Mosaic workshops still lay picture sheets by hand, one glass tile at a time. They need a bench-top robot with two vacuum pickers that takes tiles by colour and lays them in a pattern sent from a PC. A small machine builder will make it to order for them, about 40 a year, with no series tooling behind it.

One operator refills colours, lifts finished fields off by hand and teaches positions. While teaching, the operator wants to see the moving parts of the head at work. The room is indoors, at 10 to 30 °C, with some glass dust. The machine stands open, so the ends of travel must not trap fingers (ISO 13854). A stop must be within reach at the front and at the refill side, and nothing may restart by itself.

| Need | Target or limit |
|---|---|
| Tiles | square glass, 5 to 15 mm; 10 x 10 x 4 mm first |
| Colours ready to pick | 32, at least 30 tiles of each |
| Laying area | two fields of 300 x 300 mm |
| Rate, averaged over a picture | at least 1,200 tiles an hour |
| Payload | 20 g on each picker |
| Tile position in the field | within 0.75 mm |
| Finger gap at ends of travel | at least 25 mm |
| Room on the bench | 1,500 wide, 1,400 deep, 450 mm high |
| Mass | at most 65 kg |
| Supply | 230 V, 150 W; air at 4.5 bar |
| Cost of parts and labour | 5,000 euros |

## Design

**Three seconds a tile**

At 1,200 tiles an hour, a pair of tiles has 6 s. The pickers must cover the fields and 32 pick points, so I put the colours in a row at the back and the fields side by side in front. From the pick line to the middle of a field is 628 mm, and to the farthest row 772 mm.

At 600 mm/s and 3 m/s², the 628 mm take 628/600 + 600/3,000 = 1.25 s, or 2.5 s there and back. Four short dips of 0.5 s add 2 s, and sidesteps between colours and cells about 0.8 s. That makes 5.3 s a pair, or 1,360 tiles an hour. The forces are small: a tile weighs 1 g, and the load is mostly the machine itself.

**Reaching over the whole table**

A jointed arm standing behind this area would need more than 772 mm of reach, which the cost aim does not allow. A gantry needs only straight axes. Two X modules stand 1,000 mm apart and carry one Y beam; X has 790 mm of travel and Y 750 mm. Both cups reach every cell and pick point, with 8 mm to spare at the pick line.

All three modules use the same bought aluminium rail with two 6 mm rods rolled in. Each saddle runs on four sealed track rollers, two of them set by eccentric nuts. Ball rails would be stiffer, but cost more and want flatter seats. A 20 mm toothed belt returns inside the rail.

Fingers set the stops and the beam's height. Buffers of 25 mm would lose part of the finger gap when squeezed, so they are 30 mm long. At 600 mm/s the 8 kg of beam and head carry 8 x 0.6² / 2 = 1.44 J. At a modulus of about 21 MPa, X's four 10 mm buffers have 4 x 21 x 78.5 / 30 = 220 N/mm. With the motor's 90 N still pushing, they give about 4 mm.

On Y the buffers also stand on 20 mm spacers. With 25 mm buffers alone, an air elbow would come within 9 mm of one X module, the back plate within 16 mm of the other, and the valve plate within 19.5 mm of the Y motor. The beam brackets are 75 mm high. At 50 mm the beam's end housings would pass only 6.5 mm above those of the X modules, and the Z bodies would stand about 10 mm above the feeder. The front plates are 109 mm long, so that the cups still come down to the tiles.

**One motor keeps the beam square**

Each X module could have its own motor, but one stalled motor would then skew the beam, and the second motor and driver cost money. One NEMA 23 stepper drives both modules through an 8 mm cross shaft. The 24-tooth pulley has a pitch radius of 11.46 mm, so 1.05 N·m running gives about 90 N. The beam and head, about 8 kg, need 8 x 3 = 24 N plus friction.

If the far module took all 90 N, the shaft would carry 1.03 N·m. Over 887 mm free length it twists 0.03 rad, which is 0.34 mm at the belt. In normal moves the lag is under a third of that. The shaft's ends are round and clamped, so the couplings are tightened with both saddles held against a gauge, and the beam then goes on square.

**Slides that hop**

The pickers need separate lifts, because two tiles rarely go down together. An air cylinder would always run its full stroke. A lead screw can hop 15 mm, and the rate depends on that. Each slide has 50 mm of travel, a NEMA 11 stepper and a 5 mm screw of 8 mm lead. At 0.05 N·m and 40 % efficiency it pushes 2π x 0.05 x 0.4 / 0.008 = 15.7 N, against about 1 N of weight.

The nut block sits on a miniature ball carriage in a milled 6061 body. Two screw heads are the hard stops. There is no brake: weight and payload turn the screw with less than 2 N·mm, which friction and the motor's detent should hold; that is to be tested with the power off.

The slides stand 60 mm apart, which is three colour lanes, so two suitable colours can be picked in one dip. The front plates are clear, so the operator sees the lead screws at work; the carriages stay hidden behind the sliders, but move as one with them. The back, top and valve plates are laser-cut acrylic, but the front plates' screw holes leave only 1.65 mm to the edge, so these are polycarbonate.

**Vacuum made at the cup**

A pump would need long vacuum lines, which empty slowly. Air is on site, so each picker has its own ejector. An 8 mm lip at -80 kPa holds 50 mm² x 0.08 = 4 N, twenty times the weight of the 20 g payload. The 0.7 mm jet uses about 25 l/min at 4.5 bar, within the valve's 60. The bellows cup gives about 3 mm, which forgives uneven tiles.

**One tile at a time, lying level**

Vibrating feeders for 32 colours would exceed the budget. Gravity lanes at 30° cost a routed groove each. A tile picked on the slope would tilt, so a pick bar turns each one level through a 20 mm radius. The next tile then stands behind it and not over it. A steel cover holds that next tile down, and a loose steel pusher seats the last ones.

The 32 lanes are four acetal banks of eight. Each lane is 400 mm long and, with its pusher in, holds about 35 tiles. In the field, each 10 mm tile drops into an 11 mm cell of a laser-cut grid. Two coned pins locate each pallet, and openings in the deck let fingers under it.

**Processes for forty machines a year**

No piece repays a mould or die. Housings, saddles and Z bodies are milled from 6061. Beam brackets are sawn from angle. Guards, stands and trays are 5052 sheet, cut by laser and bent, so each needs straight bends and flat flanges. Shafts are turned from 303. The frame is 40 x 40 slot profile under a 15 mm plywood deck, which is lighter and cheaper than a machined plate.

**Cables, air and stopping**

Two energy chains carry cables and tube at a bend radius of 54 mm, over seven times the thickest cable. The tube loops to the ejectors have slack for the whole Z stroke.

One latching stop is on the control box at the front left, the other beside the feeder. Both are in series with a contactor's coil. Either one cuts motors and valves and lays a resistor across the drivers' supply, so X and Y brake. Only the start button brings power back. The PC sends its pattern through a USB socket on the box; the software is not in the model yet.

**Building and servicing**

The frame and deck come first. The belt modules are built aside, and the two for X are bolted down on their posts with the cross shaft between. The upper half of the shaft guard goes on after the couplings are tightened. Beam, head, chains, control box and feeder follow, and the points are taught last, so the belt modules need no dowels. Once its chain end, cables and tube are released, the head comes off whole by four M4 screws from behind. Screws in metal on moving parts have a dry nylon patch, because liquid threadlocker crazes the clear plates.

**Against the brief**

- Tiles: 10 mm met, with 10.6 mm lanes and 11 mm cells. Other sizes need their own grids, banks, pick bars and cups, still to be drawn and tested.
- Colours: met, 32 with about 35 tiles each.
- Fields: met, two of 25 x 25 cells at 12 mm, which is 300 mm with half a joint all round.
- Rate: to be tested; 1,360 an hour worked out for mid-field.
- Payload: to be tested; it rests on the vacuum reached at the cup.
- Position: a tile in its cell can shift 0.5 mm each way, which is 0.71 mm diagonally. That leaves 0.04 mm, so the cell's size has to be worked out with the tolerances of tile and grid. Whether every tile drops in is to be tested.
- Climate and dust: from 10 to 30 °C the aluminium rail grows and stretches the belt with it, by 772 x 0.000023 x 20 = 0.36 mm over the longest trip, so that test must cover both temperatures. Dust stays open, as below.
- Finger gap: missed. Each X saddle stops 30 mm from its end housings, or about 26 mm with the buffers squeezed, which is to be measured. At the ends of Y the air elbow keeps 34 mm from the X module, the back plate 41 mm, and the valve plate 44.5 mm from the Y motor. The beam's end housings pass 31.5 mm above those of the X modules, and the Z bodies stand about 35 mm above the feeder. But at the right end of Y the saddle and riser come within 3 mm of the home vane, and at the top of Z each home flag stops 0.5 mm under its sensor and each slider 18 mm under its motor plate. A sensor flush in the beam must replace the vane; the X chain's five lanes are full, so a way for its cable has to be worked out. Clear covers must close off the home flags and the space above the sliders; their shape and fixing have to be worked out round the tubes, wires and moving pickers. At the bottom of Z the cups stop 5 mm above the deck, since they must touch the tiles; a way to keep fingers out, or the lifts' force harmless, is still to be found.
- Stops: both places have one, and power returns only by the start button. As one contactor does the switching, the circuit's performance level (ISO 13849-1) has to be worked out; stopping distance is to be tested.
- Room: met, about 1,342 wide over lid screws and X motor, 1,235 deep with the head at its front stop, and 420 high at the cable loops.
- Mass: estimated at 50 to 55 kg, to be weighed.
- Supply: 230 V and 4.5 bar met; the 150 W draw is to be tested.
- Cost: not costed; parts and labour have to be priced before release. The single X motor, steppers without encoders, bought rails, plywood deck and gravity feeder serve it.

Weak spots still open: the lead screws run open to glass dust and need wiping until they get a cover, each ejector hangs by one screw and can be knocked round, so it needs a second screw or a pin, and a lost step shows only at the next homing, so how often to home within a picture must be settled.

**Open points**

- The flush Y sensor and the clear covers are not in the model that follows yet, and both hold up its release.
- So does the open machine's own risk assessment: it must set how fast and how hard the beam and the pickers may move beside a hand, which may cost rate.

design.py (build123d, millimetres) builds the pieces and their assembly, and ends with product, the parts list, where each made piece names the folder of its shop programs. Its other words: bodies: what moves as one, the first standing still; joins: how the copies of a body hold; joints: a tree, each at 0 in the pose drawn; flexible: thin and springy; stops: copies that meet at the end of a range; loops: pins that close a linkage; couples: gears, screws, belts and cables; cables: drawn only; order: each copy with the way it comes from, and how far; show: about six seconds of the product at work; prop: only held or worked on; yearly: how many are made in a year; spec: the ratings, loads, sizes and flows of such a product; drives: what moves each axis; tools: tool points with their payload. Part 1 of 4:

FILE: design.py
"""Mosaic tile gantry: two X modules, one Y module, and a head with two lead-screw Z slides and vacuum pickers."""

import math
from collections import defaultdict
from contextlib import contextmanager

from build123d import *


# ---------------------------------------------------------------- sizes
PITCH = {2: 0.4, 2.5: 0.45, 3: 0.5, 4: 0.7, 5: 0.8, 6: 1.0, 8: 1.25}  # ISO metric coarse
CLEAR = {2: 2.2, 2.5: 2.9, 3: 3.4, 4: 4.5, 5: 5.5, 6: 6.6}
CLOSE_M3, CLINCH_HOLE, DECK_CLEAR, LEAD_IN = 3.2, 4.2, 3.9, 0.3
WASHER_T, THIN_WASHER_T = 0.8, 0.5
LOCK_WASHER = {3: (3.1, 5.6, 1), 5: (5.3, 10, 0.6)}  # DIN 7980 3 and DIN 6798 A 5.3 as tightened: bore, outside, thickness

# Frame and deck
FOOT_H, RAIL = 25, 40  # 40 x 40 profile with 8 mm slots
SLOT_8 = (8.2, 4.3, 20, 12.2, 4.5)  # mouth, lip, width, depth, bevel of the floor
DECK_W, DECK_L, DECK_T, DECK_Y = 1130, 1210, 15, 195
RAIL_X, RAIL_Z = (DECK_W - RAIL) / 2, FOOT_H + RAIL / 2
CROSS_Y = [DECK_Y + k * (DECK_L - RAIL) / 2 for k in (-1, 0, 1)]
DECK_Z = FOOT_H + RAIL + DECK_T
DECK_SCREW_X, CORNER_HOLE, CORNER_T = 400, 22, 5
MAT_W, MAT_L, MAT_T, MAT_X, MAT_Y = 430, 300, 3, 0, 92

# Belt module. X runs along it toward the drive, Y across, Z from its back to the saddle.
# The buffers keep 25 for a finger between saddle and housing (ISO 13854), and 5 for their squeeze; on Y they stand on spacers
TRAVEL, SADDLE_L, BUFFER_L, Y_INSET = 790, 100, 30, 20
PROFILE_L = TRAVEL + SADDLE_L + 2 * BUFFER_L
PROFILE_W, SHOULDER_Z, NOSE_W, NOSE_Z, CHANNEL_W, CHANNEL_Z, WALL = 45, 26, 34, 36.3, 23.4, 32.3, 2
SLOT_6, SIDE_SLOT_Z = (6.2, 1.8, 11, 6.5, 0.5), 14
ROD_D, ROD_Y, ROD_Z, ROD_SPIGOT = 6, 16, 32, 4
PORTS_LOW, PORT_SLIT = [(y, 4.3) for y in (-18.5, 18.5)], 1.6  # open M4 screw ports
PORTS_HIGH = [(y, 24) for y in (-9.5, 9.5)]
BELT_W, BELT_T, BELT_Z, BELT_PITCH = 20, 1.2, 36, 3  # HTD 3M, drawn without teeth
PULLEY_TEETH, PULLEY_D, PULLEY_W = 24, 22.2, 24
AXLE_Z = BELT_Z - BELT_T - PULLEY_D / 2
B608, B683, B_MOTOR = (8, 22, 7, 12.5), (3, 7, 3, 4.3), (5, 13, 4, 7.4)  # bore, outside, width, inner ring
SEAT_608, SEAT_683 = B608[1], B683[1] + 0.02  # 22 H7, in which the outer ring slides; a glue gap for the 683
IDLER_Z = BELT_Z - BELT_T - B608[1] / 2
HOUSING_L, HOUSING_W, HOUSING_H, HOUSING_BASE, COVER_T = 48, 48, 50, 8, 3
DRIVE_POCKET_W, IDLER_POCKET_W, POCKET_H, POCKET_R = 28, 34, 31.4, 5.5
DRIVE_X, IDLER_X, SEAT_DEPTH, END_FLOAT = 29, 24, 8.5, 0.2
BEARING_Y = HOUSING_W / 2 - SEAT_DEPTH
COVER_SCREWS = [(y, 45) for y in (-18.5, 18.5)]
SHAFT_D, SHAFT_FLAT, SHAFT_STUB, SHAFT_REACH = 8, 0.5, 26, 46
SHAFT_END_D, PULLEY_SEAT_D, PULLEY_BORE = SHAFT_D - 0.02, 9.98, 10  # bearings, pulley and couplings slide over these
CLIP_D, CLIP_T, CLIP_GROOVE = 6, 0.7, 0.75  # DIN 6799 6
CIRCLIP_D, CIRCLIP_T, CIRCLIP_GROOVE = 7.6, 0.8, 0.9  # DIN 471 8
SHAFT_CLIP, IDLER_CLIP, IDLER_PIN_D, IDLER_PIN_L = BEARING_Y + B608[2], 1.5 * B608[2], SHAFT_D - 0.02, 33
FORK_FRONT, FORK_BACK, FORK_WEB, FORK_W, FORK_GAP, FORK_H, TENSION_Y = 8, 22, 6.5, 33.6, 22.8, 18, 6
SADDLE_W, SADDLE_Z, SADDLE_T, MOUNT_X, MOUNT_Y = 74, 40, 10, 20, 15
SADDLE_TOP = SADDLE_Z + SADDLE_T
BUFFER_D, BUFFER_Y, BUFFER_Z = 10, 18.5, SADDLE_Z + SADDLE_T / 2
HEAD_BOLT_Y = 31  # clear of the profile, so that the head comes off whole by four screws from behind
ROLLER_X, ROLLER_REACH, ROLLER_W = 35, 10.5, 8  # LFR50/5-6 track roller
ROLLER_PRELOAD = 0.02  # set by the eccentric nuts
ROLLER_Y = ROD_Y + ROLLER_REACH - ROLLER_PRELOAD
ECCENTRIC, ECCENTRIC_D, ECCENTRIC_L, ECCENTRIC_HEAD_D, ECCENTRIC_HEAD_T = 0.5, 9, 6.5, 13, 3
ECCENTRIC_SINK = ECCENTRIC_HEAD_T + 0.2
CLAMP_X, CLAMP_L, CLAMP_W, CLAMP_SCREW_Y, CLAMP_EAR, CLAMP_FLOOR, CLAMP_WALL = 38.5, 22, 37, 14.5, 3.3, 2.1, 1.1
CLAMP_TEETH, CLAMP_DEPTH = 7, SADDLE_Z - BELT_Z + BELT_T - 0.1  # it squeezes the belt by 0.1
CLAMP_FIXING_X, PAD_T, PAD_SINK, NOTCH_X, NOTCH_R = -7, 5, 3.2, 25, 2.5
NEMA23, NEMA23_HOLES, NEMA23_PILOT, NEMA23_L = 57, 47.14, 38.1, 76  # NEMA 23
BELL_H, BELL_BASE, BELL_HOLES, BELL_SPIGOT = 53, 8, 21, 1.4
COUPLING_D, COUPLING_L, COUPLING_HUB, COUPLING_SCREW = 20, 30, 10, 5
COUPLING_Z = SHAFT_REACH - HOUSING_W / 2 - COUPLING_HUB  # each shaft ends flush with its hub, clear of the spider
RIGID_L, RIGID_GAP, RIGID_SCREW_X, RIGID_SEAT = 20, 1, 6.5, 3.5  # clamp couplings of the cross shaft

# Gantry
MODULE_X, X_BEHIND, X_FROM_FRONT = 500, 124, 349
MODULE_Y = X_BEHIND - X_FROM_FRONT + TRAVEL / 2
HEAD_X, HEAD_ABOVE_DECK = -60, 249
TOP = DECK_Z + HEAD_ABOVE_DECK
BEAM_Y, BEAM_Z = 92, -75.5  # the middle of the beam's back, from the top of the Z motors
BEAM_TOP = BEAM_Z + PROFILE_W / 2
BRACKET_FOOT, BRACKET_H, BRACKET_T, BRACKET_Z, BRACKET_IN, BRACKET_OUT = 60, 75, 6, -131, 130, 37
BRACKET_SCREWS = (60, 90, 120)
MODULE_Z = TOP + BRACKET_Z - SADDLE_TOP
POST_X, POST_L, POST_T, POST_HOLES, POST_TOE = 380, 60, 4, 36, 15
POST_H = MODULE_Z - DECK_Z
BAR_X, BAR_L, BAR_W, BAR_T, BAR_PITCH = HEAD_X + 81, 80, 17, 8, 20
SHEET = 2
VANE_X, VANE_W, VANE_TIP, VANE_HOLES = TRAVEL / 2 - Y_INSET + SADDLE_L / 2 + 3, 12, 15, (-24, -6)
VANE_FOOT, VANE_STEP, VANE_RISE, VANE_TAB = 9, (13, 24), 3, 15
MAGNET_D, MAGNET_T, MAGNET_POST_D, MAGNET_POST_L, MAGNET_DROP = 6, 3, 10, 28, 23.5
X_SENSOR, X_SENSOR_L = -TRAVEL / 2, 30  # beside the magnet at the front stop
GUARD_ROOM, GUARD_T, GUARD_W, GUARD_L, GUARD_HOLE_Y, KEY_HOLE = 26, 1, 54, 2 * MODULE_X - HOUSING_W - 1, 21.5, 8
GUARD_Y, GUARD_H = MODULE_Y + PROFILE_L / 2 + DRIVE_X, POST_H + AXLE_Z
GUARD_FOOT_X, GUARD_FOOT_W, GUARD_TOE, GUARD_SCREWS = 400, 64, 26, [(16, -23), (16, 23)]
GUARD_EAR, GUARD_EAR_HOLE = 18, 11

# Energy chains, 15 x 40 inside. They bend at a radius of 54, over 7.5 diameters of the thickest cable.
LINK, LINK_H, LINK_W, LINK_WALL, LINK_BAR, CHAIN_END, CHAIN_SCREW_X, CHAIN_SCREW_Y = 28, 20, 48, 4, 2.5, 34, 18, 8
BEND_LINKS, LINK_SWING, COMB_X, CHAIN_LANE, TOOTH_W, TIE_W, TIE_T = 6, 32.5, 25, 7.75, 5.5, 2.5, 0.7
CHAIN_RISE = LINK / math.sin(math.pi / BEND_LINKS / 2)
Y_CHAIN_X, Y_CHAIN_Y, Y_CHAIN_RUNS = HEAD_X + 136, 130.5, (7, 10)  # links in the lower and in the upper run
X_CHAIN_X, X_CHAIN_Y, X_CHAIN_Z, X_CHAIN_RUNS = -MODULE_X - 64, 232, MODULE_Z + 3, (7, 9)
Y_TRAY_L, Y_TRAY_W, Y_TRAY_LIP, Y_TRAY_TAB, Y_TRAY_HOLES = 450, 67, 16, (110, 300), (130, 280)
X_TRAY_L, X_TRAY_W, X_TRAY_HOLES = 436, 70, (70, 300)
REST_X, REST_L, REST_HOLES = -325, 75, (15, 60)
ARM_T, ARM_SCREWS, ARM_X, ARM_WEB_X, ARM_Y = 3, [(-29, 22), (-29, 48)], -22, -41.5, 13
CHAIN_BRACKET_W, CHAIN_BRACKET_WEB, CHAIN_BRACKET_SCREW, CHAIN_BRACKET_TOE = 32, 27.5, 38, 45  # back from the moving pin

# Head. Heights count from the top of the Z motors, y from their axes.
Z_PITCH, Z_TRAVEL, SLIDER_HOME = 60, 50, -66
Z_DROP = {"z1": 5, "z2": 13}
NEMA11, NEMA11_HOLES, NEMA11_PILOT, NEMA11_L, NEMA11_CAP, NEMA11_SHAFT, REAR_SHAFT = 28, 23, 22, 45, 5.5, 5, 11  # NEMA 11
KNOB_D, KNOB_T, KNOB_Z, KNOB_BORE = 14, 4, 6, NEMA11_SHAFT + 0.04  # bonded with epoxy
SEAT_T, EAR_X, EAR_Y = 3, 16.25, (-3, 12)
DOWEL_D, DOWEL_L, DOWEL_DEPTH, DOWEL_SLOT, DOWELS = 2.5, 6, 3.5, 1, [(x, 1.5) for x in (-14.5, 14.5)]
BODY_TOP = -NEMA11_L - SEAT_T
BODY_W, BODY_L, BODY_FRONT, BODY_BACK, BODY_R, LIP_W, LIP_FRONT = 37, 129, -7, 17, 14, 24, -10
WINDOW_W, WINDOW_TOP, WINDOW_L, WINDOW_FLOOR, WINDOW_R = 18, -60, 103, 13, 3
BODY_SCREW_X, BODY_SCREW_Z, BODY_SCREW_BORE, BODY_SCREW_SINK = 15, (-84, -120), 5.3, 13
BODY_SPARE_D, BODY_SPARE_Z = 4, -58
GUIDE_L, GUIDE_PITCH, CARRIAGE_L, CARRIAGE_H, CARRIAGE_HOLES = 80, 15, 31, 8, (12, 13)  # MGN7H
SLIDER_W, SLIDER_L, SLIDER_BACK, SLIDER_FACE, WING_W, WING_L, WING_FACE = 39, 44, -7.5, -13.5, 6.5, 33, -21
SLIDER_SCREWS = [(x, z) for x in (-3.25, 3.25) for z in (-11.5, -34)]
SLIDER_SPARE_X, WING_BLEND = 9.75, 1
SIDE_PLATE_Y, SIDE_PLATE_L, SIDE_PLATE_T, SIDE_SCREW = (WING_FACE, -9), 21, 1, (-16, -15)
PLATE_SCREWS = [(x, z) for z in (-4, -27.5) for x in (-16.25, 16.25)]
SPARE_HOLES = [(x, z) for x in (-4.5, 4.5) for z in (-4, -23)]
BLOCK_W, BLOCK_TOP, BLOCK_FACE = 17.4, -8, -9.5
BLOCK_BACK, BLOCK_MID = WINDOW_FLOOR - CARRIAGE_H, BLOCK_TOP - CARRIAGE_L / 2
GUIDE_Z = SLIDER_HOME + BLOCK_MID - Z_TRAVEL / 2
STOP_X, STOP_Z = -5.5, [GUIDE_Z + k * (Z_TRAVEL + CARRIAGE_L + 5.5) / 2 for k in (1, -1)]  # M3 heads
SCREW_D, SCREW_LEAD, JOURNAL_D, JOURNAL_FLAT = 5, 8, 3, 0.3
NUT_D, NUT_L, NUT_FLANGE, NUT_SCREW_X = 7, 12, 2.5, 6
SLEEVE_TOP, SLEEVE_D, SLEEVE_L, SLEEVE_NOSE_D, SLEEVE_NOSE, SLEEVE_BORE, SLEEVE_SCREWS = -50, 10, 17, 6.5, 6, 8, (-4, -13)
TAIL_SEAT, TAIL_HOLE, TAIL_FLOAT, TAIL_D = 8, 6.4, 1, JOURNAL_D - 0.02
SENSOR, SENSOR_L, SENSOR_Y, SENSOR_HOLES = 6, 23, 6, (-4, -12)
FLAG_T, FLAG_W, FLAG_TAB, FLAG_GAP, FLAG_SCREW_Y, FLAG_SCREW_Z = 1, 7, 5.5, 0.5, -11, (-12, -18)
FLAG_TOP = BODY_TOP - SENSOR_L - FLAG_GAP - SLIDER_HOME
FRONT_T, FRONT_L = 5, 109
BACK_W, BACK_TOP, BACK_H, BACK_T = 120, -69, 73, 5
ADAPTER_W, ADAPTER_TOP, ADAPTER_H, ADAPTER_T = 98, -20, 110, 5
ROW_X, ROW_Z, SLOT_DROP = 9, (-89, -103, -117), 4
ADAPTER_SCREWS, ADAPTER_HOLES = [(-5, -50), (12, -50)], [(-8.5, -41), (8.5, -41)]
RISER_W, RISER_TOP, RISER_H, RISER_T = 100, -17, 100, 15
ADAPTER_Y = BODY_BACK + BACK_T
RISER_Y = ADAPTER_Y + ADAPTER_T
TOP_W, TOP_L, TOP_T, SPACER_L = 102, 46, 8, 8
VALVE_PLATE_W, VALVE_PLATE_Y, VALVE_PLATE_L, VALVE_PLATE_T = 112, 21, 127, 4
SHELF_Z = RISER_TOP + TOP_T + SPACER_L + VALVE_PLATE_T
TOP_SCREWS = [(x, RISER_Y + RISER_T / 2) for x in (-24, 0, 24)]
REAR_SCREWS, TIE_HOLES = [(-46, 56), (46, 56)], [(24, 56), (3, 48)]
STRIP_X, STRIP_Y, STRIP_HOLES = -49, 118, 44

# Air. Every fitting has an M5 thread and a gasket.
PORT, PORT_DEPTH, PORT_DRILL = 5, 4.7, 6
MANIFOLD_X, MANIFOLD_Y, MANIFOLD_W, MANIFOLD_L, MANIFOLD_H, PORT_Z, VALVE_PITCH = -10.5, 68, 37, 22, 14, 6, 11.5
MANIFOLD_SCREWS, VALVE_SCREWS, OUTLET_Y = [(-15, 7.5), (15, -7.5)], [(-3, -3), (3, 7)], -6
ELBOW_KNEE, ELBOW_LEG, TUBE_D = 10, 13.5, 6
EJECTOR_X, EJECTOR_Z, EJECTOR, EJECTOR_T, EJECTOR_SCREW, CUP_X = 6, -104, 16, 10, (-5, 5), 0.5
NOZZLE_AF, NOZZLE_HEX, JET_D, THROAT_D, DIFFUSER_D, DIFFUSER_IN, DIFFUSER_OUT = 8, 7, 0.7, 1.2, 4, 7, 6
COLLAR_D, COLLAR_L, INLET_D, OUTLET_D, FLARE_L, FLARE_STEPS = 7, 2, 2.2, 2.2, 8, 5
NOZZLE_TAP, STEM_TAP = 6.8, 5.3  # 1.5 pitches past each tip, so that the gaskets seat
SILENCER_D, SILENCER_L, LINING_D, LINING_BORE, LINING_L = 8, 14, 6, 3.5, 6
GASKET_T, STEM_AF, STEM_HEX, BARB_D, BARB_L, CUP_D, CUP_L = 0.5, 7, 3, 4, 5, 9, 12.5

# Pallets and feeder for 10 mm tiles; other sizes from 5 to 15 take their own grids, banks, pick bar and cups
TILE_COLOURS = ("Blue", "Red", "Yellow", "White")
TILE, TILE_T, CELL, CELL_PITCH, CELLS = 10, 4, 11, 12, 25
PALLET, PALLET_T, GRID_T, PALLET_X, PALLET_Y, PALLET_HOLE, SIGHT_HOLE = 330, 4, 1.5, 170, -226, 157.5, 8
PIN_D, PIN_DEPTH, PIN_LAND, PIN_H, PIN_TIP = 6, 12.5, 3, 10, 1.5
GRIP_W, GRIP_L, GRIP_X = 70, 45, 95
LANES, BANKS, LANE_PITCH, LANE_W, LANE_DEPTH, BANK_L, BANK_T, SLOPE, BANK_SCREW_X = 8, 4, 20, 10.6, 5.5, 400, 8, 30, 60
BANK_PITCH = LANES * LANE_PITCH
BANK_W = BANK_PITCH - 0.4
BANK_X = [(k - (BANKS - 1) / 2) * BANK_PITCH for k in range(BANKS)]
LANE_X = [bank + (k - (LANES - 1) / 2) * LANE_PITCH for bank in BANK_X for k in range(LANES)]
FULL_LANES = LANE_X[:LANES]
PICK_Y, PICK_FRONT, PICK_LEDGE, PICK_H = 402, -14, 4, 8
PICK_SCREWS = [(x, -9) for x in (-BANK_SCREW_X, BANK_SCREW_X)]
NEST_BACK, NEST_TAPER, NEST_MOUTH, NEST_RELIEF, BLEND_R = 6, 4.5, LANE_W + 1, 1.9, 20
PICK_BACK = NEST_BACK + BLEND_R * math.sin(math.radians(SLOPE))
BANK_Y, BANK_Z = PICK_Y + 17.8, 5.3  # the bank stands on the pick bar's ledge, and a tile steps down 0.4 from it
LANE_COVER_T, LANE_COVER_KNEE, LANE_COVER_END, LANE_COVER_NOSE, LANE_COVER_SCREW, LANE_COVER_PILOT = 1, -2, 32.5, 6.2, 12, 2.3
PUSHER_T, PUSHER_L, PUSHER_NOSE_W, PUSHER_NOSE, PUSHER_TAIL = 2, 45, 6, 30, 10
STANDS, STAND_L, STAND_LEG, STAND_HOLE, STAND_SCREW_X = {"Low stand": 90, "High stand": 340}, 640, 32, 20, (-280, 0, 280)

# Control box. X runs toward the front of the machine, Y up, Z from its back to the lid.
BOX_L, BOX_H, BOX_D, BOX_Y, BOX_Z, BOX_BOLTS, BOND_X = 360, 170, 120, -220, 108, (-100, 135), 9
BOX_FLANGE, BOX_TAB, TAB_GAP, RIVET_D, RIVET_Y, RIVET_Z = 18, 17, 0.1, 3, 74, (24, 96)
LID_T, LID_HOLES, LID_EARTH_AT = 1.5, [(BOX_L + 20, 120), (220, BOX_H + 20)], (150, -5)
PSU_AT, PSU_HOLES, PSU_TERMINALS = (86, 28), 78, [(72, 9.5 * k - 42) for k in range(7)]  # L, N, earth, 0 V twice, 24 V twice
DRIVER_X, DRIVER_HOLES, DRIVER, DRIVER_PLUG = (-15, -55), 112, (34, 118, 75.5), 10  # DM542
CONTACTOR_AT, CONTACTOR_HOLES, CONTACTOR = (89, -55), 68, (58, 45, 57)
CONTACTS = {"main": -18, "brake": -6, "hold": 6, "coil": 18}
RESISTOR_AT, RESISTOR_HOLES = (33, -50), 36
BOARD_AT, BOARD_W, BOARD_H, BOARD_T, BOARD_HOLES, STANDOFF = (-125, 18), 90, 120, 1.6, (80, 110), 8
STOP_AT, START_AT, INLET_AT, EARTH_AT, BOND_AT = (140, 62), (85, 62), (-42, 62), (2, 70), (24, 70)
STATION_AT, STATION, STATION_HOLES = (-460, 755), (68, 68, 54), 84
GLANDS = {"Z1": (50, 62, 16), "Z2": (18, 62, 16), "HEAD": (-12, 62, 12), "X MOTOR": (44, 30, 12), "Y MOTOR": (17, 30, 12), "X HOME": (-12, 30, 12),
          "STOP": (-12, 92, 12)}  # y, z, thread
USB_AT, USB_HOLES = (-48, 58), 29
BOARD_PLUGS = {"Z1": (-34, 38), "Z2": (-34, 14), "HEAD": (-36, -16), "X HOME": (-36, -41), "POWER": (37, 32), "X DRIVE": (37, -8), "Y DRIVE": (37, -24)}
REGULATOR_Y, REGULATOR_HOLES = 90, 56


# ---------------------------------------------------------------- features
X, Y, Z = Vector(1, 0, 0), Vector(0, 1, 0), Vector(0, 0, 1)
ORIGIN = (0, 0, 0)
ON, UNDER = (Align.CENTER, Align.CENTER, Align.MIN), (Align.CENTER, Align.CENTER, Align.MAX)
CUT = Mode.SUBTRACT
BOTH = (-1, 1)


def at(origin, z=Z, x=None):
    """A place whose z axis points along z."""
    return Location(Plane(origin, x_dir=x or (Y if abs(z.X) > 0.9 else X), z_dir=z))


def corners(w, h):
    return [(i * w / 2, j * h / 2) for i in BOTH for j in BOTH]


def block(xs, ys, zs, mode=Mode.ADD):
    with Locations(tuple(sum(span) / 2 for span in (xs, ys, zs))):
        Box(*(abs(b - a) for a, b in (xs, ys, zs)), mode=mode)


def boss(spots, out, d, height):
    with Locations(*[at(spot, out) for spot in spots]):
        Cylinder(d / 2, height, align=ON)


def turned(outline, mode=Mode.ADD):
    """Revolves (radius, z) points about Z."""
    with BuildSketch(Plane.XZ) as half:
        Polygon(*outline, align=None)
    revolve(half.sketch, Axis.Z, mode=mode)


def hexagon(across, z0, z1, mode=Mode.ADD):
    with BuildSketch(Plane.XY.offset(z0)) as section:
        RegularPolygon(across / 2, 6, major_radius=False)
    extrude(section.sketch, z1 - z0, mode=mode)


def drill(spots, out, d, depth, point=False):
    """Holes in a face that looks along out; point adds the 118 degree tip."""
    with Locations(*[at(spot, out) for spot in spots]):
        Cylinder(d / 2, depth, align=UNDER, mode=CUT)
        if point:
            with Locations((0, 0, -depth)):
                Cone(0, d / 2, 0.3 * d, align=UNDER, mode=CUT)


def tap(spots, out, size, depth, blind=True):
    drill(spots, out, size, depth)
    if blind:
        drill(spots, out, size - PITCH[size], depth + 2 * PITCH[size], point=True)


def sink(spots, out, d):
    """A 90 degree countersink or lead-in, d across at the face."""
    with Locations(*[at(spot, out) for spot in spots]):
        Cone(0, d / 2, d / 2, align=UNDER, mode=CUT)


def countersunk(spots, out, size, depth):
    drill(spots, out, CLEAR[size], depth)
    sink(spots, out, 2.24 * size)  # ISO 10642


def bent(points, t, plane, span):
    """Sheet of thickness t along a middle line, bent at an inner radius of t, from span[0] to span[1] off the plane."""
    with BuildSketch(plane.offset(span[0])) as section:
        with BuildLine():
            FilletPolyline(*points, radius=1.5 * t)
        trace(line_width=t)
    extrude(section.sketch, span[1] - span[0], dir=plane.z_dir)


def bisect(rising, low, high):
    for _ in range(30):
        middle = (low + high) / 2
        low, high = (middle, high) if rising(middle) < 0 else (low, middle)
    return low


def mirrored(half):
    return half + [(-u, v) for u, v in reversed(half)]


def t_slot(mouth, lip, width, depth, bevel):
    """Cuts a slot that opens toward -Y of the sketch."""
    half = [(mouth / 2, 0), (mouth / 2, lip), (width / 2, lip), (width / 2, depth - bevel), (width / 2 - bevel, depth)]
    Polygon(*mirrored(half), align=None, mode=CUT)


# ---------------------------------------------------------------- frame
def frame_rail(length):
    with BuildPart() as rail:
        with BuildSketch(Plane.YZ):
            RectangleRounded(RAIL, RAIL, 3)
            with PolarLocations(0, 4), Locations((0, -RAIL / 2)):
                t_slot(*SLOT_8)
            Circle(3.4, mode=CUT)
            with Locations(*corners(30, 30)):
                RectangleRounded(6, 6, 1, mode=CUT)
        extrude(amount=length / 2, both=True)
    return rail.part


def make_side_rail():
    return frame_rail(DECK_L)


def make_cross_rail():
    return frame_rail(DECK_W - 2 * RAIL)


def stand_corner(along):
    """Where the middle line of a stand turns into the feeder's slope: y, and the height over the deck."""
    sin, cos = math.sin(math.radians(SLOPE)), math.cos(math.radians(SLOPE))
    return BANK_Y + along * cos + SHEET / 2 * sin, BANK_Z + along * sin - SHEET / 2 * cos


POST_BOLTS = [(i * RAIL_X, MODULE_Y + j * POST_X + k * POST_HOLES / 2) for i in BOTH for j in BOTH for k in BOTH]
DECK_SCREWS = [(i * DECK_SCREW_X, y) for y in CROSS_Y for i in BOTH]
PALLET_PINS = [(i * PALLET_X + j * PALLET_HOLE, PALLET_Y) for i in BOTH for j in BOTH]
STAND_SCREWS = [(x, stand_corner(along)[0] - STAND_HOLE) for along in STANDS.values() for x in STAND_SCREW_X]
GUARD_FOOT_SCREWS = [(k * (GUARD_FOOT_X + x), GUARD_Y + y) for k in BOTH for x, y in GUARD_SCREWS]
PICK_BAR_SCREWS = [(bank + x, PICK_Y + y) for bank in BANK_X for x, y in PICK_SCREWS]
STATION_SCREWS = [(STATION_AT[0] + k * STATION_HOLES / 2, STATION_AT[1]) for k in BOTH]


def make_deck():
    """Fingers get under each pallet by a notch in front and a window behind, diagonally across its middle."""
    def on_top(spots):
        return [(x, y - DECK_Y, DECK_T) for x, y in spots]

    with BuildPart() as deck:
        with BuildSketch():
            RectangleRounded(DECK_W, DECK_L, 5)
            with Locations(*[(k * (PALLET_X + GRIP_X), PALLET_Y + PALLET / 2 - DECK_Y) for k in BOTH]):
                RectangleRounded(GRIP_W, GRIP_L, 12, mode=CUT)
            with Locations(*[(k * (PALLET_X - GRIP_X), PALLET_Y - (PALLET + GRIP_L) / 2 - DECK_Y) for k in BOTH]):
                RectangleRounded(GRIP_W, 2 * GRIP_L, 12, mode=CUT)
        extrude(amount=DECK_T)
        drill(on_top(POST_BOLTS + DECK_SCREWS), Z, CLEAR[6], DECK_T)
        drill(on_top(PALLET_PINS), Z, PIN_D + 0.1, PIN_DEPTH)
        drill(on_top(STAND_SCREWS + GUARD_FOOT_SCREWS + PICK_BAR_SCREWS + STATION_SCREWS), Z, 2.5, DECK_T)
    return deck.part


def make_mat():
    with BuildPart() as mat:
        with BuildSketch():
            RectangleRounded(MAT_W, MAT_L, 2)
        extrude(amount=MAT_T)
    return mat.part


def make_post():
    reach = RAIL_X - MODULE_X
    top, foot = POST_H - POST_T / 2, POST_T / 2
    with BuildPart() as post:
        bent([(-POST_TOE, top), (reach / 2, top), (reach / 2, foot), (reach + POST_TOE, foot)], POST_T, Plane.XZ, (-POST_L / 2, POST_L / 2))
        drill([(0, k * POST_HOLES / 2, POST_H) for k in BOTH], Z, CLEAR[5], POST_T)
        drill([(reach, k * POST_HOLES / 2, POST_T) for k in BOTH], Z, CLEAR[6], POST_T)
    return post.part


# ---------------------------------------------------------------- belt module
def make_module_profile():
    """A catalogue rail. Its maker rolls the two rods in, cuts it to length and taps the ends."""
    side, nose, channel = PROFILE_W / 2, NOSE_W / 2, CHANNEL_W / 2
    outline = [(side - 1, 0), (side, 1), (side, SHOULDER_Z - 1.5), (side - 1.5, SHOULDER_Z), (nose - 2, SHOULDER_Z), (nose - 2, SHOULDER_Z + 1),
               (nose, SHOULDER_Z + 2), (nose, NOSE_Z - 0.5), (nose - 0.5, NOSE_Z), (channel + 0.5, NOSE_Z), (channel, NOSE_Z - 0.5), (channel, CHANNEL_Z)]
    belt_way = [(7.5, 8.5), (7.5, WALL), (14, WALL), (14, 20.3), (7.5, 20.3), (5.8, 22), (5.8, 26), (9, 28), (9, CHANNEL_Z - WALL)]
    with BuildPart() as profile:
        with BuildSketch(Plane.YZ):
            Polygon(*mirrored(outline), align=None)
            Polygon(*mirrored(belt_way), align=None, mode=CUT)
            with Locations(Location(), *[Location((k * side, SIDE_SLOT_Z), k * 90) for k in BOTH]):
                t_slot(*SLOT_6)
            with Locations(*[(k * ROD_Y, ROD_Z) for k in BOTH]):
                Circle(ROD_D / 2, mode=CUT)
            with Locations(*PORTS_LOW, *PORTS_HIGH):
                Circle((4 - PITCH[4]) / 2, mode=CUT)
            with Locations(*PORTS_LOW):
                Rectangle(PORT_SLIT, SIDE_SLOT_Z, align=(Align.CENTER, Align.MAX), mode=CUT)
            with Locations((0, PORTS_HIGH[0][1])):
                Rectangle(2 * PORTS_HIGH[1][0], PORT_SLIT, mode=CUT)
            with Locations(*[(k * 17.5, 22.75) for k in BOTH]):
                RectangleRounded(6, 3.2, 1, mode=CUT)
        extrude(amount=PROFILE_L / 2, both=True)
        for k in BOTH:
            tap([(k * PROFILE_L / 2, y, z) for y, z in PORTS_LOW + PORTS_HIGH], X * k, 4, 10, blind=False)
    return profile.part


def make_guide_rod():
    with BuildPart() as rod:
        Cylinder(ROD_D / 2, PROFILE_L + 2 * ROD_SPIGOT)
    return rod.part


def end_outline():
    with BuildSketch(Plane.YZ) as outline:
        with Locations((0, HOUSING_H / 2)):
            RectangleRounded(HOUSING_W, HOUSING_H, 2)
    return outline.sketch


def end_housing(pocket_w):
    """The ends of the guide rods locate it on the profile."""
    with BuildPart() as housing:
        extrude(end_outline(), HOUSING_L)
        with BuildSketch(Plane.YZ.offset(HOUSING_BASE)), Locations((0, AXLE_Z)):
            RectangleRounded(pocket_w, POCKET_H, POCKET_R)
        extrude(amount=HOUSING_L, mode=CUT)
        with BuildSketch(Plane.YZ), Locations(*[(0, AXLE_Z + k * PULLEY_D / 2) for k in BOTH]):
            SlotOverall(BELT_W + 4.5, 6)
        extrude(amount=HOUSING_BASE, mode=CUT)
        drill([(HOUSING_L, y, z) for y, z in PORTS_LOW + PORTS_HIGH], X, CLEAR[4], HOUSING_L)
        tap([(HOUSING_L, y, z) for y, z in COVER_SCREWS], X, 4, 10)
        tap([(0, k * BUFFER_Y, BUFFER_Z) for k in BOTH], -X, 4, 8)
        rods = [(0, k * ROD_Y, ROD_Z) for k in BOTH]
        drill(rods, -X, ROD_D + 0.3, ROD_SPIGOT + 1)
        sink(rods, -X, ROD_D + 0.3 + 2 * LEAD_IN)
    return housing.part


def make_drive_housing():
    blank = end_housing(DRIVE_POCKET_W)
    wall = (HOUSING_W - DRIVE_POCKET_W) / 2
    with BuildPart() as housing:
        add(blank)
        for k in BOTH:
            seat = [(DRIVE_X, k * HOUSING_W / 2, AXLE_Z)]
            drill(seat, Y * k, SEAT_608, SEAT_DEPTH + END_FLOAT * (k > 0))  # 608 bearing; the one away from the motor floats
            drill(seat, Y * k, B608[1] - 3, wall)
            sink(seat, Y * k, B608[1] + 2 * LEAD_IN)
        tap([(DRIVE_X + x, -HOUSING_W / 2, AXLE_Z + z) for x, z in corners(BELL_HOLES, BELL_HOLES)], -Y, 4, wall + 1, blind=False)
    return housing.part


def make_idler_housing():
    return end_housing(IDLER_POCKET_W)


def end_plate(holes):
    with BuildPart() as plate:
        extrude(end_outline(), COVER_T)
        drill([(COVER_T, y, z) for y, z in PORTS_LOW + COVER_SCREWS + holes], X, CLEAR[4], COVER_T)
    return plate.part


def make_end_cover():
    return end_plate([])


def make_tension_plate():
    return end_plate([(k * TENSION_Y, IDLER_Z) for k in BOTH])


def plain_shaft(d, z0, z1):
    r = d / 2
    turned([(0, z0), (r - 0.5, z0), (r, z0 + 0.5), (r, z1 - 0.5), (r - 0.5, z1), (0, z1)])


def clip_grooves(d, width, beyond):
    """One on each side of the middle."""
    for z in (beyond, -beyond - width):
        turned([(d / 2, z), (SHAFT_D, z), (SHAFT_D, z + width), (d / 2, z + width)], CUT)


def flat(z0, z1, d=SHAFT_D, depth=SHAFT_FLAT):
    """A seat for a set screw, toward +X."""
    block((d / 2 - depth, d), (-d, d), (z0, z1), CUT)


def pulley_shaft(far_end):
    """Each bearing's inner ring is held between a shoulder and a circlip. The end toward +Z takes a motor's coupling."""
    with BuildPart() as shaft:
        plain_shaft(SHAFT_END_D, -far_end, SHAFT_REACH)
        Cylinder(SHAFT_D / 2, 2 * SHAFT_CLIP)  # journals ground to 8 k5; drawn at 8
        plain_shaft(PULLEY_SEAT_D, -BEARING_Y, BEARING_Y)
        clip_grooves(CIRCLIP_D, CIRCLIP_GROOVE, SHAFT_CLIP)
        flat(-5, 5, PULLEY_BORE)
        flat(SHAFT_REACH - COUPLING_HUB, SHAFT_REACH)
    return shaft.part


def make_drive_shaft():
    return pulley_shaft(SHAFT_STUB)


def make_through_shaft():
    return pulley_shaft(SHAFT_REACH)


CROSS_SHAFT_L = 2 * (MODULE_X - SHAFT_REACH - RIGID_GAP)


def make_cross_shaft():
    """Round at both ends, so that its clamp couplings can be set at the angle that squares the beam."""
    with BuildPart() as shaft:
        plain_shaft(SHAFT_D, -CROSS_SHAFT_L / 2, CROSS_SHAFT_L / 2)
    return shaft.part


GUARD_HOLES = corners(2 * (GUARD_FOOT_X - GUARD_EAR_HOLE), 2 * GUARD_HOLE_Y)


def make_shaft_guard():
    """One half of the duct round the cross shaft and its couplings; the upper one goes on last."""
    wall = (GUARD_ROOM + GUARD_T) / 2
    with BuildPart() as guard:
        bent(mirrored([(GUARD_W / 2, GUARD_T / 2), (wall, GUARD_T / 2), (wall, wall)]), GUARD_T, Plane.YZ, (-GUARD_L / 2, GUARD_L / 2))
        drill([(x, y, GUARD_T) for x, y in GUARD_HOLES], Z, CLEAR[3], GUARD_T)
    return guard.part


def make_guard_foot():
    """The guard's lower half hangs between its ears."""
    top, notch = GUARD_H - GUARD_T, GUARD_ROOM / 2 + 2 * GUARD_T + 0.3
    line = [(GUARD_EAR, top - SHEET / 2), (0, top - SHEET / 2), (0, SHEET / 2), (-GUARD_TOE, SHEET / 2)]
    with BuildPart() as foot:
        bent(line, SHEET, Plane.XZ, (-GUARD_FOOT_W / 2, GUARD_FOOT_W / 2))
        block((-SHEET, GUARD_EAR), (-notch, notch), (GUARD_H - notch, top), CUT)
        drill([(GUARD_EAR_HOLE, k * GUARD_HOLE_Y, top) for k in BOTH], Z, CLINCH_HOLE, SHEET)
        drill([(-x, y, SHEET) for x, y in GUARD_SCREWS], Z, DECK_CLEAR, SHEET)
    return foot.part


def make_idler_pin():
    with BuildPart() as pin:
        plain_shaft(IDLER_PIN_D, -IDLER_PIN_L / 2, IDLER_PIN_L / 2)
        clip_grooves(CLIP_D, CLIP_GROOVE, IDLER_CLIP)
    return pin.part


def make_tension_fork():
    """Two screws draw it back to tension the belt, over 1 in and 2 out from here; its web clears the belt on its teeth."""
    with BuildPart() as fork:
        with BuildSketch():
            with Locations(((FORK_BACK - FORK_FRONT) / 2, 0)):
                RectangleRounded(FORK_BACK + FORK_FRONT, FORK_W, 1)
            with Locations((FORK_BACK - FORK_WEB, 0)):
                RectangleRounded(2 * FORK_BACK, FORK_GAP, 3.5, align=(Align.MAX, Align.CENTER), mode=CUT)
        extrude(amount=FORK_H / 2, both=True)
        drill([(0, FORK_W / 2, 0)], Y, SHAFT_D, FORK_W)
        sink([(0, FORK_W / 2, 0)], Y, SHAFT_D + 2 * LEAD_IN)
        tap([(FORK_BACK, k * TENSION_Y, 0) for k in BOTH], X, 4, FORK_WEB + 0.5, blind=False)
    return fork.part


PAD_SCREWS, CLAMP_FIXINGS = (corners(2 * x, 2 * CLAMP_SCREW_Y) for x in (CLAMP_X, CLAMP_X + CLAMP_FIXING_X))
MOUNT_HOLES, HEAD_HOLES = corners(2 * MOUNT_X, 2 * MOUNT_Y), corners(2 * MOUNT_X, 2 * HEAD_BOLT_Y)


def make_saddle():
    """A notch in each end lays the belt clamp open from above, until its pad goes in."""
    with BuildPart() as saddle:
        with BuildSketch():
            RectangleRounded(SADDLE_L, SADDLE_W, 3)
            with PolarLocations(NOTCH_X, 2):
                RectangleRounded(SADDLE_L, BELT_W + 0.6, NOTCH_R, align=(Align.MIN, Align.CENTER), mode=CUT)
        extrude(amount=SADDLE_T)
        with BuildSketch(Plane.XY.offset(SADDLE_T)), PolarLocations(CLAMP_X - CLAMP_L / 2 - 0.2, 2):
            RectangleRounded(SADDLE_L, CLAMP_W + 0.4, NOTCH_R, align=(Align.MIN, Align.CENTER))
        extrude(amount=-PAD_T, mode=CUT)
        tap([(x, y, SADDLE_T) for x, y in MOUNT_HOLES + [(k * ROLLER_X, -ROLLER_Y) for k in BOTH]], Z, 5, SADDLE_T, blind=False)
        eccentrics = [(k * ROLLER_X - ECCENTRIC, ROLLER_Y, SADDLE_T) for k in BOTH]
        drill(eccentrics, Z, ECCENTRIC_D, SADDLE_T)
        drill(eccentrics, Z, ECCENTRIC_HEAD_D + 0.5, ECCENTRIC_SINK)
        drill([(x, y, SADDLE_T) for x, y in HEAD_HOLES], Z, CLEAR[4], SADDLE_T)
        countersunk([(0, -HEAD_BOLT_Y, SADDLE_T)], Z, 4, SADDLE_T)  # for the magnet post
        ledge = SADDLE_T - PAD_T
        drill([(x, y, ledge) for x, y in PAD_SCREWS], Z, CLEAR[3], ledge)
        countersunk([(x, y, ledge) for x, y in CLAMP_FIXINGS], Z, 3, ledge)
    return saddle.part


def make_belt_clamp():
    """A stirrup under the belt, with grooves for seven of its teeth."""
    depth, inside = CLAMP_DEPTH, BELT_W / 2 + 0.2
    length = (-CLAMP_L / 2, CLAMP_L / 2)
    with BuildPart() as clamp:
        block(length, (-CLAMP_W / 2, CLAMP_W / 2), (-CLAMP_EAR, 0))
        block(length, (-inside - CLAMP_WALL, inside + CLAMP_WALL), (-depth - CLAMP_FLOOR, 0))
        block(length, (-inside, inside), (-depth, 0), CUT)
        with BuildSketch(Plane.XY.offset(-depth)), GridLocations(BELT_PITCH, 0, CLAMP_TEETH, 1):
            SlotOverall(2 * inside - 0.2, 1.8, rotation=90)
        extrude(amount=-1.1, mode=CUT)
        tap([(x, k * CLAMP_SCREW_Y, 0) for x in (0, CLAMP_FIXING_X) for k in BOTH], Z, 3, CLAMP_EAR, blind=False)
    return clamp.part


def make_belt_pad():
    """It presses the belt into the clamp's grooves and ends flush with the saddle's top."""
    with BuildPart() as pad:
        with BuildSketch():
            RectangleRounded(CLAMP_L, CLAMP_W, NOTCH_R)
        extrude(amount=-PAD_T)
        block((-CLAMP_L / 2, CLAMP_L / 2), (-BELT_W / 2, BELT_W / 2), (BELT_Z - SADDLE_TOP, 0))
        holes = [(0, k * CLAMP_SCREW_Y, 0) for k in BOTH]
        drill(holes, Z, CLEAR[3], PAD_T)
        drill(holes, Z, 6, PAD_SINK)
    return pad.part


def make_roller_spacer():
    """Its narrow end bears on the roller's inner ring only."""
    length = SADDLE_Z - ROD_Z - ROLLER_W / 2
    with BuildPart() as spacer:
        turned([(0, 0), (6, 0), (6, -1.5), (4, -length + 0.5), (4, -length), (0, -length)])
        drill([ORIGIN], Z, 5.1, length)
    return spacer.part


def make_eccentric_nut():
    """A pin spanner turns it to set the roller against the rod."""
    r, head = ECCENTRIC_D / 2 - 0.02, ECCENTRIC_HEAD_D / 2
    with BuildPart() as nut:
        turned([(0, -ECCENTRIC_L), (r - LEAD_IN, -ECCENTRIC_L), (r, LEAD_IN - ECCENTRIC_L), (r, 0), (head, 0), (head, ECCENTRIC_HEAD_T), (0, ECCENTRIC_HEAD_T)])
        tap([(ECCENTRIC, 0, ECCENTRIC_HEAD_T)], Z, 5, ECCENTRIC_L + ECCENTRIC_HEAD_T, blind=False)
        drill([(0, k * 4.5, ECCENTRIC_HEAD_T) for k in BOTH], Z, 1.6, 1.6, point=True)
    return nut.part


def make_motor_bracket():
    """A bell round the coupling, centred in the bearing's seat; the slots let a key reach the set screws, but no finger."""
    with BuildPart() as bell:
        with BuildSketch():
            RectangleRounded(NEMA23, NEMA23, 4)
        extrude(amount=BELL_H)
        boss([ORIGIN], -Z, B608[1] - 0.05, BELL_SPIGOT)
        drill([(0, 0, BELL_H)], Z, NEMA23_PILOT + 0.1, BELL_H - BELL_BASE)  # NEMA 23 pilot
        sink([(0, 0, BELL_H)], Z, NEMA23_PILOT + 0.1 + 2 * LEAD_IN)
        drill([(0, 0, BELL_BASE)], Z, 16, BELL_BASE + BELL_SPIGOT)
        drill([(x, y, BELL_BASE) for x, y in corners(BELL_HOLES, BELL_HOLES)], Z, CLEAR[4], BELL_BASE)
        tap([(x, y, BELL_H) for x, y in corners(NEMA23_HOLES, NEMA23_HOLES)], Z, 4, 9)
        with BuildSketch(Plane.YZ), Locations((0, COUPLING_Z + COUPLING_L / 2)):
            SlotOverall(COUPLING_L, KEY_HOLE, rotation=90)
        extrude(amount=NEMA23, both=True, mode=CUT)
    return bell.part


# ---------------------------------------------------------------- beam
def beam_bracket(side):
    """An angle that stands on an X saddle and reaches inward behind the beam."""
    span = (-side * BRACKET_IN, side * BRACKET_OUT)
    with BuildPart() as bracket:
        block(span, (0, BRACKET_FOOT), (0, BRACKET_T))
        block(span, (0, BRACKET_T), (0, BRACKET_H))
        drill([(x, X_BEHIND - BEAM_Y + y, BRACKET_T) for y, x in MOUNT_HOLES], Z, CLEAR[5], BRACKET_T)
        drill([(-side * x, 0, BEAM_Z - BRACKET_Z) for x in BRACKET_SCREWS], -Y, CLEAR[5], BRACKET_T)
        if side < 0:
            tap([(x, y, BRACKET_T) for x, y in ARM_SCREWS], Z, 4, BRACKET_T, blind=False)
    return bracket.part


def make_left_beam_bracket():
    return beam_bracket(-1)


def make_right_beam_bracket():
    return beam_bracket(1)


def chain_reach(runs):
    """From a chain's fixed pin to its moving pin, toward the bend."""
    return (runs[0] - runs[1]) * LINK


def make_chain_arm():
    """It steps up from the left beam bracket to the X chain's moving end; its top ends short of the comb and the cable ties."""
    x, y = X_CHAIN_X + MODULE_X, X_CHAIN_Y + chain_reach(X_CHAIN_RUNS) - BEAM_Y
    top = X_CHAIN_Z + CHAIN_RISE - (TOP + BRACKET_Z + BRACKET_T)
    line = [(ARM_X, ARM_T / 2), (ARM_WEB_X, ARM_T / 2), (ARM_WEB_X, top - ARM_T / 2), (x - LINK_W / 2 - 4, top - ARM_T / 2)]
    with BuildPart() as arm:
        bent(line, ARM_T, Plane.XZ, (LINK_H / 2 - y, -ARM_Y))
        block((x - LINK_W, ARM_X), (0, y - COMB_X), (top - 3 * ARM_T, top), CUT)
        drill([(u, v, ARM_T) for u, v in ARM_SCREWS], Z, CLEAR[4], ARM_T)
        drill([(x + k * CHAIN_SCREW_Y, y - CHAIN_SCREW_X, top) for k in BOTH], Z, CLEAR[3], ARM_T)
    return arm.part


def make_chain_bracket():
    """It steps up from the valve plate to the Y chain's moving end. Its origin is under that end's pin."""
    top = BEAM_TOP + CHAIN_RISE - SHELF_Z
    line = [(-CHAIN_BRACKET_TOE, ARM_T / 2), (-CHAIN_BRACKET_WEB, ARM_T / 2), (-CHAIN_BRACKET_WEB, top - ARM_T / 2), (-LINK_H / 2, top - ARM_T / 2)]
    with BuildPart() as bracket:
        bent(line, ARM_T, Plane.XZ, (-CHAIN_BRACKET_W / 2, CHAIN_BRACKET_W / 2))
        drill([(-x, k * CHAIN_SCREW_Y, z) for x, z in ((CHAIN_BRACKET_SCREW, ARM_T), (CHAIN_SCREW_X, top)) for k in BOTH], Z, CLEAR[3], ARM_T)
    return bracket.part


def beam_shelf(length, holes, edge):
    """A shelf flush with the beam's top, hung from the slot in its back."""
    drop = PROFILE_W / 2
    bent([(SHEET / 2, -drop - 10), (SHEET / 2, -SHEET / 2), *edge], SHEET, Plane.YZ, (0, length))
    drill([(x, 0, -drop) for x in holes], -Y, CLEAR[5], SHEET)


def make_y_chain_tray():
    middle = Y_CHAIN_Y - BEAM_Y
    with BuildPart() as tray:
        beam_shelf(Y_TRAY_L, Y_TRAY_HOLES, [(Y_TRAY_W - SHEET / 2, -z) for z in (SHEET / 2, Y_TRAY_LIP)])
        for span in ((0, Y_TRAY_TAB[0]), (Y_TRAY_TAB[1], Y_TRAY_L)):
            block(span, (0, middle - LINK_W / 2 + 2), (-PROFILE_W, 0), CUT)
        drill([(COMB_X - CHAIN_SCREW_X, middle + k * CHAIN_SCREW_Y, 0) for k in BOTH], Z, CLEAR[3], SHEET)
    return tray.part


def make_cable_rest():
    with BuildPart() as rest:
        beam_shelf(REST_L, REST_HOLES, [(Y_TRAY_W, -SHEET / 2)])
        with BuildSketch(), Locations((REST_L / 2, 12), (REST_L / 2, Y_TRAY_W - 7)):
            SlotOverall(8, 3)  # for a cable tie
        extrude(amount=-SHEET, mode=CUT)
    return rest.part


def make_x_chain_tray():
    slot, middle = MODULE_Z + SIDE_SLOT_Z - X_CHAIN_Z, -X_CHAIN_X - MODULE_X - PROFILE_W / 2
    with BuildPart() as tray:
        bent([(SHEET / 2, slot + 9), (SHEET / 2, -SHEET / 2), (X_TRAY_W, -SHEET / 2)], SHEET, Plane.YZ, (0, X_TRAY_L))
        drill([(x, 0, slot) for x in X_TRAY_HOLES], -Y, CLEAR[5], SHEET)
        drill([(COMB_X - CHAIN_SCREW_X, middle + k * CHAIN_SCREW_Y, 0) for k in BOTH], Z, CLEAR[3], SHEET)
    return tray.part


def make_beam_bar():
    with BuildPart() as bar:
        Box(BAR_L, BAR_W, BAR_T, align=ON)
        drill([(k * BAR_PITCH, 0, BAR_T) for k in (-1, 0, 1)], Z, CLEAR[5], BAR_T)
    return bar.part

def make_home_vane():
    """It steps over the buffer. Its tab passes 2 behind the Y sensor, which switches about 2 before the buffers; the slots set that gap."""
    tip, heel = VANE_TIP - BEAM_Y + SIDE_SLOT_Z + SHEET / 2, VANE_HOLES[0] - VANE_FOOT
    low, high = SHEET / 2, SHEET / 2 + VANE_RISE
    line = [(VANE_FOOT, low), (-VANE_STEP[0], low), (-VANE_STEP[1], high), (tip, high), (tip, VANE_RISE + SHEET - VANE_TAB)]
    with BuildPart() as vane:
        bent(line, SHEET, Plane.YZ, (heel, VANE_W))
        block((heel, 0), (tip - SHEET, -VANE_FOOT), (-VANE_TAB, VANE_TAB), CUT)
        fillet(vane.edges().filter_by(Axis.Z).filter_by(lambda e: abs(abs(e.center().Y) - VANE_FOOT) < 0.1), 1)
        with BuildSketch(), Locations(*[(x, 0) for x in VANE_HOLES]):
            SlotCenterToCenter(4, CLEAR[5], rotation=90)
        extrude(amount=SHEET, mode=CUT)
    return vane.part


def make_magnet_post():
    """It carries the X home magnet past a sensor that lies flush in the rail's slot, so that nothing shears there.
    The sensor feels the field along the slot, so the post is tightened with the magnet's axis along the rail."""
    r = MAGNET_POST_D / 2
    with BuildPart() as post:
        turned([(0, 0), (r, 0), (r, 1 - MAGNET_POST_L), (r - 1, -MAGNET_POST_L), (0, -MAGNET_POST_L)])
        tap([ORIGIN], Z, 4, 8)
        drill([(r, 0, -MAGNET_DROP)], X, MAGNET_D + 0.1, r + MAGNET_T / 2, point=True)
    return post.part


# ---------------------------------------------------------------- head carriage
def upright_plate(width, top, height, y, t):
    with BuildSketch(Plane.XZ.offset(-y)) as outline:
        with Locations((0, top - height / 2)):
            RectangleRounded(width, height, 1)
    extrude(outline.sketch, -t)


HEAD_BOLTS = [(x, BEAM_Z + z) for x, z in HEAD_HOLES]
BODY_BOLTS = [(i * Z_PITCH / 2 + j * BODY_SCREW_X, z) for i in BOTH for j in BOTH for z in BODY_SCREW_Z]


def make_riser():
    with BuildPart() as riser:
        upright_plate(RISER_W, RISER_TOP, RISER_H, 0, RISER_T)
        drill([(x, 0, z) for x, z in HEAD_BOLTS], -Y, CLEAR[4], RISER_T)
        tap([(x, 0, z) for x, z in ADAPTER_SCREWS], -Y, 3, 9)
        tap([(x, RISER_T / 2, RISER_TOP) for x, _ in TOP_SCREWS], Z, 3, 16)
    return riser.part


def make_adapter_plate():
    with BuildPart() as plate:
        upright_plate(ADAPTER_W, ADAPTER_TOP, ADAPTER_H, 0, ADAPTER_T)
        with BuildSketch(Plane.XZ), Locations(*[(k * ROW_X, z - SLOT_DROP) for k in BOTH for z in ROW_Z]):
            SlotOverall(10, 5, rotation=90)
        extrude(amount=-ADAPTER_T, mode=CUT)
        tap([(x, 0, z) for x, z in HEAD_BOLTS], -Y, 4, ADAPTER_T, blind=False)
        drill([(x, 0, z) for x, z in ADAPTER_SCREWS], -Y, CLEAR[3], ADAPTER_T)
        drill([(x, 0, z) for x, z in ADAPTER_HOLES], -Y, CLEAR[4], ADAPTER_T)
        tap([(x, 0, z) for x, z in BODY_BOLTS], -Y, 2.5, ADAPTER_T, blind=False)
    return plate.part


def make_back_plate():
    with BuildPart() as plate:
        upright_plate(BACK_W, BACK_TOP, BACK_H, 0, BACK_T)
        drill([(x, 0, z) for x, z in BODY_BOLTS], -Y, CLEAR[2.5], BACK_T)
        drill([(k * ROW_X, 0, z) for k in BOTH for z in ROW_Z], -Y, 5, BACK_T)
        with BuildSketch(Plane.XZ), Locations(*[(k * Z_PITCH / 2 + STOP_X, BACK_TOP) for k in BOTH]):
            SlotOverall(10, 5, rotation=90)  # room for the upper stop screws' tips
        extrude(amount=-BACK_T, mode=CUT)
    return plate.part


def make_top_plate():
    with BuildPart() as plate:
        with BuildSketch(), Locations((0, RISER_Y + TOP_L / 2)):
            RectangleRounded(TOP_W, TOP_L, 1)
        extrude(amount=TOP_T)
        drill([(x, y, TOP_T) for x, y in TOP_SCREWS], Z, CLEAR[3], TOP_T)
        tap([(x, y, TOP_T) for x, y in REAR_SCREWS], Z, 3, TOP_T, blind=False)
    return plate.part


def make_valve_plate():
    chain_x = Y_CHAIN_X - HEAD_X + chain_reach(Y_CHAIN_RUNS) - CHAIN_BRACKET_SCREW
    holes = TOP_SCREWS + REAR_SCREWS + TIE_HOLES + [(MANIFOLD_X + x, MANIFOLD_Y + y) for x, y in MANIFOLD_SCREWS]
    holes += [(chain_x, Y_CHAIN_Y + k * CHAIN_SCREW_Y) for k in BOTH] + [(STRIP_X, STRIP_Y + k * STRIP_HOLES / 2) for k in BOTH]
    with BuildPart() as plate:
        with BuildSketch(), Locations((0, VALVE_PLATE_Y + VALVE_PLATE_L / 2)):
            RectangleRounded(VALVE_PLATE_W, VALVE_PLATE_L, 1)
        extrude(amount=-VALVE_PLATE_T)
        drill([(x, y, 0) for x, y in holes], Z, CLEAR[3], VALVE_PLATE_T)
    return plate.part


def make_manifold():
    """One gallery feeds both valves; each valve returns its air to a port in the front."""
    valves = [k * VALVE_PITCH / 2 for k in BOTH]
    core = PORT - PITCH[PORT]
    with BuildPart() as manifold:
        with BuildSketch():
            RectangleRounded(MANIFOLD_W, MANIFOLD_L, 1)
        extrude(amount=MANIFOLD_H)
        drill([(MANIFOLD_W / 2, 0, PORT_Z)], X, core, MANIFOLD_W)
        for k in BOTH:
            tap([(k * MANIFOLD_W / 2, 0, PORT_Z)], X * k, PORT, PORT_DEPTH, blind=False)
        outlets = [(x, -MANIFOLD_L / 2, PORT_Z) for x in valves]
        tap(outlets, -Y, PORT, PORT_DEPTH)
        drill([(x, y, MANIFOLD_H) for x in valves for y in (0, OUTLET_Y)], Z, 2.2, MANIFOLD_H - PORT_Z)
        drill([(x, y, MANIFOLD_H) for x, y in MANIFOLD_SCREWS], Z, CLEAR[3], MANIFOLD_H)
        tap([(x + u, v, MANIFOLD_H) for x in valves for u, v in VALVE_SCREWS], Z, 2, 3.6)
    return manifold.part


# ---------------------------------------------------------------- Z slide
GUIDE_HOLES = [GUIDE_PITCH * k for k in range(-2, 3)]
EARS = [(k * EAR_X, y) for k in BOTH for y in EAR_Y]


def make_z_body():
    """Its origin is where the screw's axis meets its top."""
    with BuildPart() as body:
        with BuildSketch(Plane.XZ.offset(-BODY_BACK)) as outline:
            Rectangle(BODY_W, BODY_L, align=(Align.CENTER, Align.MAX))
            fillet(outline.vertices().group_by(Axis.Y)[0], BODY_R)
        extrude(amount=BODY_BACK - LIP_FRONT)
        for k in BOTH:
            block((k * LIP_W / 2, k * BODY_W), (LIP_FRONT, BODY_FRONT), (-BODY_L, 0), CUT)
        with BuildSketch(Plane.XZ.offset(-WINDOW_FLOOR)), Locations((0, WINDOW_TOP - BODY_TOP - WINDOW_L / 2)):
            RectangleRounded(WINDOW_W, WINDOW_L, WINDOW_R)
        extrude(amount=WINDOW_FLOOR - LIP_FRONT, mode=CUT)
        floor = BODY_BACK - WINDOW_FLOOR
        tap([(0, BODY_BACK, GUIDE_Z - BODY_TOP + z) for z in GUIDE_HOLES], Y, 2, floor, blind=False)
        tap([(STOP_X, BODY_BACK, z - BODY_TOP) for z in STOP_Z], Y, 3, floor, blind=False)
        bolts = [(k * BODY_SCREW_X, BODY_FRONT, z - BODY_TOP) for k in BOTH for z in BODY_SCREW_Z]
        drill(bolts, -Y, CLEAR[2.5], BODY_BACK - BODY_FRONT)
        drill(bolts, -Y, BODY_SCREW_BORE, BODY_SCREW_SINK)
        drill([(k * BODY_SCREW_X, BODY_FRONT, BODY_SPARE_Z - BODY_TOP) for k in BOTH], -Y, BODY_SPARE_D, BODY_SPARE_D)
        drill([ORIGIN], Z, SLEEVE_D + 2, BODY_TOP - WINDOW_TOP)
        sink([ORIGIN], Z, SLEEVE_D + 2 + 2 * LEAD_IN)
        tap([(x, y, 0) for x, y in EARS], Z, 2, 6)
        drill([(x, y, 0) for x, y in DOWELS], Z, DOWEL_D, DOWEL_DEPTH)
        drill([(x, y, 0) for x, y in DOWELS], Z, DOWEL_D - 0.2, DOWEL_DEPTH + 1, point=True)
        tail = [(0, 0, -BODY_L)]
        drill(tail, -Z, TAIL_HOLE, BODY_L - WINDOW_L + WINDOW_TOP - BODY_TOP)
        drill(tail, -Z, SEAT_683, TAIL_SEAT)  # 683 bearing, bonded with epoxy against the shoulder
        sink(tail, -Z, B683[1] + 2 * LEAD_IN)
        for k in BOTH:
            tap([(k * BODY_W / 2, SENSOR_Y, z) for z in SENSOR_HOLES], X * k, 2, 5)
    return body.part
